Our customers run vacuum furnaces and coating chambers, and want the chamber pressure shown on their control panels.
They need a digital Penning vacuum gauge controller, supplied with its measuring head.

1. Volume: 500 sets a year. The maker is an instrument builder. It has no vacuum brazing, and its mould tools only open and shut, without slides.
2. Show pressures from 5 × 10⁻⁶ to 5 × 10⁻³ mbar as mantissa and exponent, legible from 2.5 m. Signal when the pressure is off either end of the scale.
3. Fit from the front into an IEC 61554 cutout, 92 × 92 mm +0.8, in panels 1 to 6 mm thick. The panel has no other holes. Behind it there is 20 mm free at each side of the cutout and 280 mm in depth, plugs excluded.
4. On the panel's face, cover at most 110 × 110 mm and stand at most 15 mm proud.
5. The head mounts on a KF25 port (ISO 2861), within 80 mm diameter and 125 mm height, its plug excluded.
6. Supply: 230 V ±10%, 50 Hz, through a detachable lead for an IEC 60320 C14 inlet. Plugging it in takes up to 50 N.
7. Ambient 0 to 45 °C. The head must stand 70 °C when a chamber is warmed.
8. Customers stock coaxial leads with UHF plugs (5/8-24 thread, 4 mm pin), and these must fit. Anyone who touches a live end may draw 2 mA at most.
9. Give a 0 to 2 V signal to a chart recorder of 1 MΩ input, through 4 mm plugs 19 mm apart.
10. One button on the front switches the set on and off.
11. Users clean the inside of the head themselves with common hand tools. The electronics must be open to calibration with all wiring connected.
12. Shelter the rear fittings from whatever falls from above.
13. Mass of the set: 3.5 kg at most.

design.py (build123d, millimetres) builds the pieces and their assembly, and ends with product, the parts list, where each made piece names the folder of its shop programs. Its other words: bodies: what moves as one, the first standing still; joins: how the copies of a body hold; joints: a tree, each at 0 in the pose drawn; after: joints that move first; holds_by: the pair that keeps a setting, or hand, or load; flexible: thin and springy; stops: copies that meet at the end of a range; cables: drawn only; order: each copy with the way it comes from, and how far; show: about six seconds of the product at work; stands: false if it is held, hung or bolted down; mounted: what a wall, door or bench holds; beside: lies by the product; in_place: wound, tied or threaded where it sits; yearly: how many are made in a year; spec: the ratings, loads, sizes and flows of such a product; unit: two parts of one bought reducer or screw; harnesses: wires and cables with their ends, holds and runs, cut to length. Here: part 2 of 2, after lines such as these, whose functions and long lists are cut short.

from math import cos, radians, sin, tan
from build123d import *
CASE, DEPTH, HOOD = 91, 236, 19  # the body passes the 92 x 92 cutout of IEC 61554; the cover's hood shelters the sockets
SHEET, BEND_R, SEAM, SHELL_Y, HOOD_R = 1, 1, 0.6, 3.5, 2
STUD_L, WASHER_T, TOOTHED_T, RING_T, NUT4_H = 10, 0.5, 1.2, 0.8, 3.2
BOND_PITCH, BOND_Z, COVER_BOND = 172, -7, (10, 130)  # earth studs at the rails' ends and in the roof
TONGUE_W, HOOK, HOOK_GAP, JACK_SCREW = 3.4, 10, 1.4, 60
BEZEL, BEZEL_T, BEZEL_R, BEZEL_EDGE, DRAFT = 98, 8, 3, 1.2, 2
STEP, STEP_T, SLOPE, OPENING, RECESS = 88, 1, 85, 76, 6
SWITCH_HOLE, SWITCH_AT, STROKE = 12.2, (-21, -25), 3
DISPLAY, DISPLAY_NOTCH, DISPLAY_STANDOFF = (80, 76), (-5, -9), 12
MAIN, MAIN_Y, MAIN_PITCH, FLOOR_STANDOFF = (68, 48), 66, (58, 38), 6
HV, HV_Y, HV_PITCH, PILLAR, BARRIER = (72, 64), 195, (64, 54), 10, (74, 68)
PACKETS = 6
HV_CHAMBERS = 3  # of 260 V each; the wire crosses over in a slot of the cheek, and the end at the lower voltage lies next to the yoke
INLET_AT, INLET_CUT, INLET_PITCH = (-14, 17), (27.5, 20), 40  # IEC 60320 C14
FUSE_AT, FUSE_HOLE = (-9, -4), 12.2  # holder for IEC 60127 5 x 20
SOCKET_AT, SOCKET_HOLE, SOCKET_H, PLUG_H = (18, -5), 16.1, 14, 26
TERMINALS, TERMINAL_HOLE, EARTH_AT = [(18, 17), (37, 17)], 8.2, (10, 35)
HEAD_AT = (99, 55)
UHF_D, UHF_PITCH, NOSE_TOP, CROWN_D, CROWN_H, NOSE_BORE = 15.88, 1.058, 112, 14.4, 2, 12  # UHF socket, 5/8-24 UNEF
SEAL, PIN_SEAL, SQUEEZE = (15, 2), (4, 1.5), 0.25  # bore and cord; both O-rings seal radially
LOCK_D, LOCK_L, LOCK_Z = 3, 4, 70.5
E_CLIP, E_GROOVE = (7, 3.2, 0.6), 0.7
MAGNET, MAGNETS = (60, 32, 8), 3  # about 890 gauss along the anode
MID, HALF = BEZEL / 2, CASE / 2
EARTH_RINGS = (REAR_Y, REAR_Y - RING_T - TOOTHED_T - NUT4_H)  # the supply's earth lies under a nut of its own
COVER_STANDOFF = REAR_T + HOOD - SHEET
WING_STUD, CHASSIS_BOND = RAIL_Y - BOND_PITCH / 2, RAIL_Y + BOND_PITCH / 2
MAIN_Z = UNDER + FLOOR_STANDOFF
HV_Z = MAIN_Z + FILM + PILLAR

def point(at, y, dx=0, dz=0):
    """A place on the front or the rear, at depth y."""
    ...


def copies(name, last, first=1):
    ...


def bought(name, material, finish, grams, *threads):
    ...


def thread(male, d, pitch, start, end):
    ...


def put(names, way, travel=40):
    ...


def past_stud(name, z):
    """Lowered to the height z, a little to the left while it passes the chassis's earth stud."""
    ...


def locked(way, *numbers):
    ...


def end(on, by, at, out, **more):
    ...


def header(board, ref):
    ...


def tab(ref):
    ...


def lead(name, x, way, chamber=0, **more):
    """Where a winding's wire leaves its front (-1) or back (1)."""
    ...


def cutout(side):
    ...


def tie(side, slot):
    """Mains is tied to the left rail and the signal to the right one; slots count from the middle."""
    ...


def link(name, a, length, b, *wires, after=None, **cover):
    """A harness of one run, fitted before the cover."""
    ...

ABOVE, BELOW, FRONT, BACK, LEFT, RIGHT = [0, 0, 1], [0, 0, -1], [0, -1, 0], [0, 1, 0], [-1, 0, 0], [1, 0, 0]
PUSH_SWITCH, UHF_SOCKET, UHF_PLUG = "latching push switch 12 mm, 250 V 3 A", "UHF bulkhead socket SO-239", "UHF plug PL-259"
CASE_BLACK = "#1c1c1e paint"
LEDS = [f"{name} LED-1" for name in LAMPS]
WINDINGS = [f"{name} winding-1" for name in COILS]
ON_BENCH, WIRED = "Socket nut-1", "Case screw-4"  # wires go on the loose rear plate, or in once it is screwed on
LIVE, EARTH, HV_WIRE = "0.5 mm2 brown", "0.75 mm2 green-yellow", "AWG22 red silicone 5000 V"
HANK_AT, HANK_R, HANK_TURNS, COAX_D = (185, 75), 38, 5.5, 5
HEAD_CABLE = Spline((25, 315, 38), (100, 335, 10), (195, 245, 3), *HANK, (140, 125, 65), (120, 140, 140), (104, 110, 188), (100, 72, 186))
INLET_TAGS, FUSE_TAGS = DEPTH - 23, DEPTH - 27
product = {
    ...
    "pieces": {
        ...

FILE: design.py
        "Mains inlet": bought("mains inlet IEC 60320 C14, 250 V 10 A", "PA6", "black plastic", 14),
        "Fuse holder": bought("panel fuse holder 5 x 20, 250 V", "bakelite", "black plastic", 6, thread(True, 12, 1, 0, -8), thread(False, 9, 1, 3, -4)),
        "Fuse cap": bought("screw cap of the fuse holder", "bakelite", "black plastic", 2, thread(True, 9, 1, 3, -3)),
        "Fuse": bought("glass fuse 5 x 20, T 500 mA 250 V", "glass", "clear", 1),
        "Thermal fuse": bought("thermal fuse 130 C, 250 V 2 A, with insulated leads", "bakelite", "black plastic", 0.5),
        "Head socket": bought(UHF_SOCKET, "brass", "nickel", 16, thread(True, UHF_D, UHF_PITCH, 0, -8), thread(True, UHF_D, UHF_PITCH, 12, 2)),
        "Socket insert": bought(UHF_SOCKET, "PTFE", "white plastic", 4),
        "Socket contact": bought(UHF_SOCKET, "brass", "brass", 2),
        "Coax plug": bought(UHF_PLUG, "brass", "nickel", 22, thread(False, UHF_D, UHF_PITCH, -8, 0)),
        "Plug insert": bought(UHF_PLUG, "PTFE", "white plastic", 2),
        "Plug pin": bought(UHF_PLUG, "brass", "brass", 1),
        "Recorder terminal": bought("insulated 4 mm panel socket", "PA6", "black plastic", 4, thread(True, 8, 0.75, 0, -11)),  # brass inside
        "Panel nut": bought("panel nut M12 x 1", "brass", "nickel", 2, thread(False, 12, 1, 0, 3)),
        "Socket nut": bought("panel nut 5/8-24", "brass", "nickel", 3, thread(False, UHF_D, UHF_PITCH, 0, 3)),
        "Terminal nut": bought("panel nut M8 x 0.75", "brass", "nickel", 1, thread(False, 8, 0.75, 0, 2.5)),
        "Nylon pillar": bought("nylon spacer M3 x 10, male-female", "PA6", "white plastic", 0.3, thread(True, 3, 0.5, 0, -6), thread(False, 3, 0.5, PILLAR, 2)),
        "Nylon screw": bought("nylon pan head screw M3 x 8", "PA6", "white plastic", 0.1, thread(True, 3, 0.5, 0, -8)),
        "Toothed washer": bought("toothed lock washer DIN 6798 A 4.3", "spring steel", "zinc steel", 0.2),
        "Magnet": bought("ferrite ring magnet 60 x 32 x 8, magnetised along its axis", "ferrite magnet", "dark grey paint", 79),
        "Contact band": {**bought("split louvred contact spring for a 4 mm pin, strip 0.15", "beryllium copper", "brass", 0.1), "flexible": True},
        "Circlip": {**bought("internal circlip DIN 472 24 x 1.2, stainless", "stainless spring steel 301", "stainless steel", 1.5), "flexible": True},
        "O-ring": {"bought": "ORING {}x{}".format(*SEAL), "material": "rubber FKM"},
        "Pin O-ring": {"bought": "ORING {}x{}".format(*PIN_SEAL), "material": "rubber FKM"},
        "E-clip": {"bought": f"DIN6799 {E_CLIP[1]}", "material": "stainless spring steel 301", "finish": "stainless steel"},
        # These two are clinched before the powder coat, which hides their flush heads; their threads stay bare
        "Stud": {"bought": f"STUD M3x{STUD_L}", "finish": CASE_BLACK},
        "Bonding stud": {"bought": f"STUD M4x{STUD_L}", "finish": CASE_BLACK},
        "Earth stud": {"bought": "STUD M4x15"},
        "Clinch nut": {"bought": "CLINCH M3"},
        "Floor standoff": {"bought": f"STANDOFF M3x{FLOOR_STANDOFF}"},
        "Display standoff": {"bought": f"STANDOFF M3x{DISPLAY_STANDOFF}"},
        "Cover standoff": {"bought": f"STANDOFF M3x{COVER_STANDOFF}"},
        "Washer": {"bought": "ISO7089 M3"},
        "Nut M3": {"bought": "ISO10511 M3"},
        "Nut M4": {"bought": "ISO4032 M4"},
        "Bezel screw": {"bought": "TAPPING 2.2x6.5"},
        "Board screw": {"bought": "ISO7045 M3x6"},
        "Case screw": {"bought": "ISO7045 M3x6"},
        "Inlet screw": {"bought": "ISO7045 M3x10"},
        "Core bolt": {"bought": "ISO7045 M4x40"},
        "Jack screw": {"bought": f"ISO4017 M4x{JACK_SCREW}"},
        "Set screw": {"bought": f"ISO4026 M{LOCK_D}x{LOCK_L}"},
    },
    "bodies": {"case": ["Chassis-1"], "button": ["Button-1"]},
    "joints": [{"name": "press", "type": "slide", "on": "case", "moves": "button", "at": point(SWITCH_AT, RECESS), "axis": BACK,
                "range": [0, STROKE], "holds_by": ["Switch-1", "Button-1"]}],
    "stops": [{"joint": "press", "at": STROKE, "between": ["Button-1", "Switch-1"]}],
    "joins": [
        # Studs, standoffs and clinch nuts are self-clinching: the sheet flows into their grooves
        *[[c, "Chassis-1", "press"] for c in copies("Stud", 6) + copies("Floor standoff", 8) + copies("Clinch nut", 4)],
        *[[f"Bonding stud-{k}", f"Seam rail-{rail}", "press"] for k, rail in ((1, 2), (3, 1), (4, 2))],
        ["Bonding stud-2", "Cover-1", "press"],
        *[[c, "Front plate-1", "press"] for c in copies("Display standoff", 4)],
        *[[c, "Rear plate-1", "press"] for c in copies("Cover standoff", 2) + ["Earth stud-1"]],
        *[[c, "Chassis-1", "weld"] for c in copies("Seam rail", 2)],  # spot welds, dressed flush before the powder coat
        *[[c, "Display board-1", "solder"] for c in copies("LED digit", 5) + LEDS],
        *[[c, "Bobbin-1", "glue"] for c in WINDINGS + ["Core E-1"]],  # varnish, in which the finished transformer is dipped
        *[[c, "Core E-1", "glue"] for c in copies("Leg liner", 2)],
        *[[f"Plug insert-{k}", f"{c}-{k}", "press"] for k in (1, 2) for c in ("Coax plug", "Plug pin")],  # staked by the plugs' maker
        ["Overlay-1", "Red window-1", "glue"],
        ["Red window-1", "Front plate-1", "glue"],
        ["Thermal fuse-1", "Primary winding-1", "glue"],  # taped on and varnished
    ],
    "order": [
        {"put": ["Chassis-1"]},
        {"group": "left rail", "steps": [{"put": ["Seam rail-1"]}, put("Bonding stud-3", LEFT)]}, put("@left rail", RIGHT),
        {"group": "right rail", "steps": [{"put": ["Seam rail-2"]}, put(["Bonding stud-1", "Bonding stud-4"], RIGHT)]}, put("@right rail", LEFT),
        put(copies("Stud", 6) + copies("Floor standoff", 8), BELOW), put(copies("Clinch nut", 4), FRONT, 8),
        {"group": "display", "steps": [{"put": ["Display board-1"]}, *[put(c, FRONT) for c in copies("LED digit", 5)], put(LEDS, FRONT)]},
        {"group": "front", "steps": [
            {"put": ["Front plate-1"]}, put(copies("Display standoff", 4), FRONT), put("Red window-1", FRONT), put("Overlay-1", FRONT),
            put("Bezel-1", FRONT), put(copies("Bezel screw", 4), BACK), put(["Switch-1", "Button-1"], FRONT), put("Panel nut-1", BACK),
            put("@display", BACK), put(copies("Board screw", 4), BACK)]},
        put("@front", FRONT), put(copies("Washer", 2), ABOVE, 100), put(copies("Nut M3", 2), ABOVE, 100),
        *locked(RIGHT, 9), *locked(LEFT, 10),
        {"group": "transformer", "steps": [
            {"put": ["Bobbin-1"]}, *[{"put": [c], "in_place": "wound"} for c in WINDINGS], put("Thermal fuse-1", FRONT),
            *[put(f"Core E-{k + 1}", (BELOW, ABOVE)[k % 2], 60) for k in range(PACKETS)],
            *[put(f"Core I-{k + 1}", (ABOVE, BELOW)[k % 2]) for k in range(PACKETS)],
            put(copies("Leg liner", 2), FRONT, 60), put("Core frame-1", FRONT), put("Core frame-2", BACK),
            put(copies("Core bolt", 4), FRONT, 60), *locked(BACK, 1, 2, 3, 4)]},
        put("@transformer", ABOVE, 100), put(copies("Washer", 6, 3), ABOVE, 100), put(copies("Nut M3", 6, 3), ABOVE, 100),
        put("Main board-1", ABOVE, 100), put(copies("Board screw", 8, 5), ABOVE, 100),
        past_stud("Barrier-1", MAIN_Z), put(copies("Nylon pillar", 4), ABOVE, 100), past_stud("HV board-1", HV_Z), put(copies("Nylon screw", 4), ABOVE, 100),
        {"group": "rear", "steps": [
            {"put": ["Rear plate-1"]}, put(copies("Cover standoff", 2), FRONT), put("Earth stud-1", BACK),
            put("Mains inlet-1", BACK), put(copies("Inlet screw", 2), BACK), put(copies("Nut M3", 8, 7), FRONT),
            put(["Fuse holder-1", *copies("Recorder terminal", 2)], BACK, 60), put(["Head socket-1", "Socket insert-1", "Socket contact-1"], BACK),
            put(["Panel nut-2", "Socket nut-1", *copies("Terminal nut", 2)], FRONT), put("Fuse-1", BACK, 60), put("Fuse cap-1", BACK)]},
        put("@rear", BACK), put(copies("Case screw", 4), BACK),
        *locked(FRONT, 5), *locked(FRONT, 6), *locked(LEFT, 7),  # on the earth rings; the cover's goes on while it is held over the case
        {"group": "cover", "steps": [{"put": ["Cover-1"]}, put("Bonding stud-2", ABOVE), *locked(BELOW, 8)]},
        {"put": ["@cover"], "path": [[0, BEZEL_T, 0], [0, 0, 60]]}, put(copies("Case screw", 6, 5), BACK),
        {"group": "anode", "steps": [{"put": ["Anode pin-1"]}, put("Contact band-1", ABOVE), put("Pin O-ring-1", BELOW, 60)]},
        {"group": "feedthrough", "steps": [{"put": ["Insulator-1"]}, put("O-ring-1", BELOW), put("@anode", ABOVE, 90), put("E-clip-1", LEFT, 15)]},
        {"group": "head", "steps": [
            {"put": ["Head body-1"]}, *[put(c, BELOW, 60) for c in ("Cathode cup-1", "Cathode plate-1", "Circlip-1")],
            *[put(c, ABOVE, 70) for c in ("Base cap-1", *copies("Magnet", MAGNETS), "Cushion-1", "Magnet spacer-1", "@feedthrough", "Cap nut-1")],
            put("Set screw-1", FRONT, 10), put("Can-1", ABOVE, 100)]},
        put(copies("Panel clamp", 2), ABOVE), put(copies("Jack screw", 2), RIGHT, 70),
        put("@head", ABOVE, 120), *[put([f"Coax plug-{k}", f"Plug insert-{k}", f"Plug pin-{k}"], way) for k, way in ((1, BACK), (2, ABOVE))],
    ],
    "harnesses": [
        # Soldered mains tags are sleeved, and the windings' leads are soldered on under their outer tape
        link("Earth", end("Mains inlet-1", "solder", point(INLET_AT, INLET_TAGS, 0, 2), FRONT), 65,
             end("Earth stud-1", "ring M4", point(EARTH_AT, EARTH_RINGS[0]), LEFT, row=FRONT), ["PE", "a.1", "b.1", EARTH]),
        {"name": "Bonding", "after": "Nut M4-5",
         "ends": {"stud": end("Earth stud-1", "ring M4", point(EARTH_AT, EARTH_RINGS[1]), RIGHT, row=FRONT),
                  "chassis": end("Bonding stud-1", "ring M4", point((HALF - 2 * SHEET, BOND_Z), CHASSIS_BOND), [0, 1, 6], row=LEFT),
                  "cover": end("Bonding stud-2", "ring M4", [*COVER_BOND, MID + HALF - SHEET], BACK, row=BELOW)},
         "runs": [["stud", 52, "chassis"], ["stud", 112, "cover"]],
         "wires": [["PE", "stud.1", f"{to}.1", EARTH] for to in ("chassis", "cover")]},
        link("Live to fuse", end("Mains inlet-1", "solder", point(INLET_AT, INLET_TAGS, 7, -2), [0, -1, -1]), 20,
             end("Fuse holder-1", "solder", point(FUSE_AT, FUSE_TAGS, 0, 1.4), [0, -1, 2]), ["L", "a.1", "b.1", LIVE, 0.1], after=ON_BENCH, cover="sleeve"),
        {"name": "Mains", "after": WIRED,
         "ends": {"fuse": end("Fuse holder-1", "solder", point(FUSE_AT, FUSE_TAGS, -4.5, 1.4), [-1, 0, 2]),
                  "neutral": end("Mains inlet-1", "solder", point(INLET_AT, INLET_TAGS, -7, -2), FRONT),
                  "switch": end("Switch-1", "solder", point(SWITCH_AT, RECESS + 25), BACK, row=RIGHT, pitch=6),
                  "cutout": cutout(-1), "finish": lead("Primary", -11, -1)},
         "holds": {"t1": tie(-1, -2), "t2": tie(-1, 0), "t3": tie(-1, 2)},
         "runs": [{"via": via, "cover": "sleeve"} for via in (
             ["switch", 60, "t1", 59, "t2", 59, "t3", 42, "fuse"], ["t3", 35, "neutral"], ["cutout", 65, "t1"], ["finish", 65, "t2"])],
         "wires": [["L_FUSED", "fuse.1", "switch.1", LIVE, 0.1], ["L_SWITCHED", "switch.2", "cutout.1", LIVE, 0.1],
                   ["N", "finish.1", "neutral.1", "0.5 mm2 blue", 0.1]]},
        link("Primary start", cutout(1), 24, lead("Primary", 11, -1), ["L_PRIMARY", "a.1", "b.1", LIVE, 0.1], cover="sleeve"),
        link("9 V", lead("LV", 0, -1, row=RIGHT, pitch=4), 42, header("Main", "J1"),
             *[[f"AC{k}", f"a.{k}", f"b.{k}", "AWG24 yellow", 0.3] for k in (1, 2)]),
        link("780 V start", lead("HV", 7, 1), 42, tab("J1"), ["AC780", "a.1", "b.1", HV_WIRE, 0.008]),
        link("780 V finish", lead("HV", -7, 1, HV_CHAMBERS - 1), 60, tab("J2"), ["MIDDLE", "a.1", "b.1", HV_WIRE, 0.008]),
        link("Anode", tab("J3"), 40, end("Socket contact-1", "solder", point(SOCKET_AT, DEPTH - 13, -1, 1), [-1, 0, 1]),
             ["ANODE", "a.1", "b.1", HV_WIRE, 0.002], after=ON_BENCH),
        link("Circuit earth", tab("J4"), 38, end("Bonding stud-1", "ring M4", point((HALF - 2 * SHEET - RING_T, BOND_Z), CHASSIS_BOND), [0, -1, 3], row=LEFT),
             ["GND>PE", "a.1", "b.1", EARTH]),
        {"name": "Shunt", "after": WIRED, "ends": {"hv": header("HV", "J5"), "main": header("Main", "J2")}, "holds": {"t4": tie(1, -1), "t5": tie(1, 1)},
         "runs": [{"via": ["main", 55, "t4", 59, "t5", 50, "hv"], "cover": "twisted"}],
         "wires": [[net, f"hv.{k}", f"main.{k}", f"AWG24 {colour}", 0.001]
                   for k, (net, colour) in enumerate([("VOLTS", "orange"), ("GND", "black"), ("SENSE", "white")], 1)]},
        {"name": "Recorder", "after": WIRED,
         "ends": {"hv": header("HV", "J6"), "shell": end("Head socket-1", "solder", point(SOCKET_AT, DEPTH - 11, 7.5), [1, -1, 1]),
                  **{pole: end(f"Recorder terminal-{k + 1}", "solder", point(TERMINALS[k], DEPTH - 16), FRONT) for k, pole in enumerate(("plus", "minus"))}},
         "runs": [["hv", 60, "shell"], ["hv", 70, "plus"], ["hv", 70, "minus"]],
         "wires": [["GND", "hv.1", "shell.1", "AWG22 black", 0.002], ["GND", "hv.2", "plus.1", "AWG24 black", 0.001],
                   ["RECORD", "hv.3", "minus.1", "AWG24 white", 0.001]]},
        link("Display", header("Main", "J3"), 55, header("Display", "J1"), *[
            [net, f"a.{k}", f"b.{k}", f"AWG26 {colour}", amps] for k, (net, colour, amps) in enumerate(
                [("+5V", "red", 0.15), ("GND", "black", 0.15), ("DIN", "white", 0.01), ("CLK", "grey", 0.01), ("LOAD", "violet", 0.01)], 1)]),
        {"name": "Head cable",  # RG-58, soldered into its plugs
         "ends": {"unit": end("Head socket-1", "mould", point(SOCKET_AT, DEPTH + SOCKET_H + PLUG_H), BACK, drawn="Coax plug-1"),
                  "head": end("Cap nut-1", "mould", [*HEAD_AT, NOSE_TOP + PLUG_H], ABOVE, drawn="Coax plug-2")},
         "runs": [{"via": ["unit", 2000, *[HEAD_CABLE @ (k / 100) for k in range(101)], "head"], "dressed": True}],
         "cables": [{"kind": "coax", "d": COAX_D, "from": "unit", "to": "head", "amps": 0.002}]},
        {"name": "Mains lead",
         "ends": {"unit": end("Mains inlet-1", "C13", point(INLET_AT, DEPTH + 3), BACK, row=LEFT), "wall": {"by": "open", "at": [-30, 380, 3], "out": FRONT}},
         "runs": [["unit", 125, "wall"]],
         "cables": [{"kind": "3x0.75 mains cable", "from": "unit", "to": "wall",
                     "cores": [["L", "1", "1", "brown", 0.1], ["PE", "2", "2", "green-yellow", 0], ["N", "3", "3", "blue", 0.1]]}]},
    ],
    "show": [{"move": {"press": STROKE}, "seconds": 1}, {"light": True, "move": {"press": STROKE / 2}, "seconds": 0.5}, {"light": True, "seconds": 3},
             {"move": {"press": STROKE}, "seconds": 0.5}, {"light": False, "move": {"press": 0}, "seconds": 1}],
    "beside": copies("Panel clamp", 2) + copies("Jack screw", 2),
    "stands": False,
    "mounted": ["Chassis-1", "Head body-1"],  # in the panel, and on the chamber's port
    "spec": {"grams": 3000, "volts": 230, "watts": 22, "range_c": [0, 45], "mbar": 1e-6, "bake_c": 70,
             "mates": [["Head body-1", "KF25 flange", [*HEAD_AT, 0], BELOW], ["Cap nut-1", "5/8-24"], ["Bezel-1", "meter 96", [0, BEZEL_T, MID], BACK]],
             "vacuum": ["Head body-1", "Cathode plate-1", "Cathode cup-1", "Circlip-1", "Anode pin-1", "E-clip-1", "Insulator-1", "O-ring-1", "Pin O-ring-1"],
             "loads": [{"joint": "press", "newtons": 8}]},
}
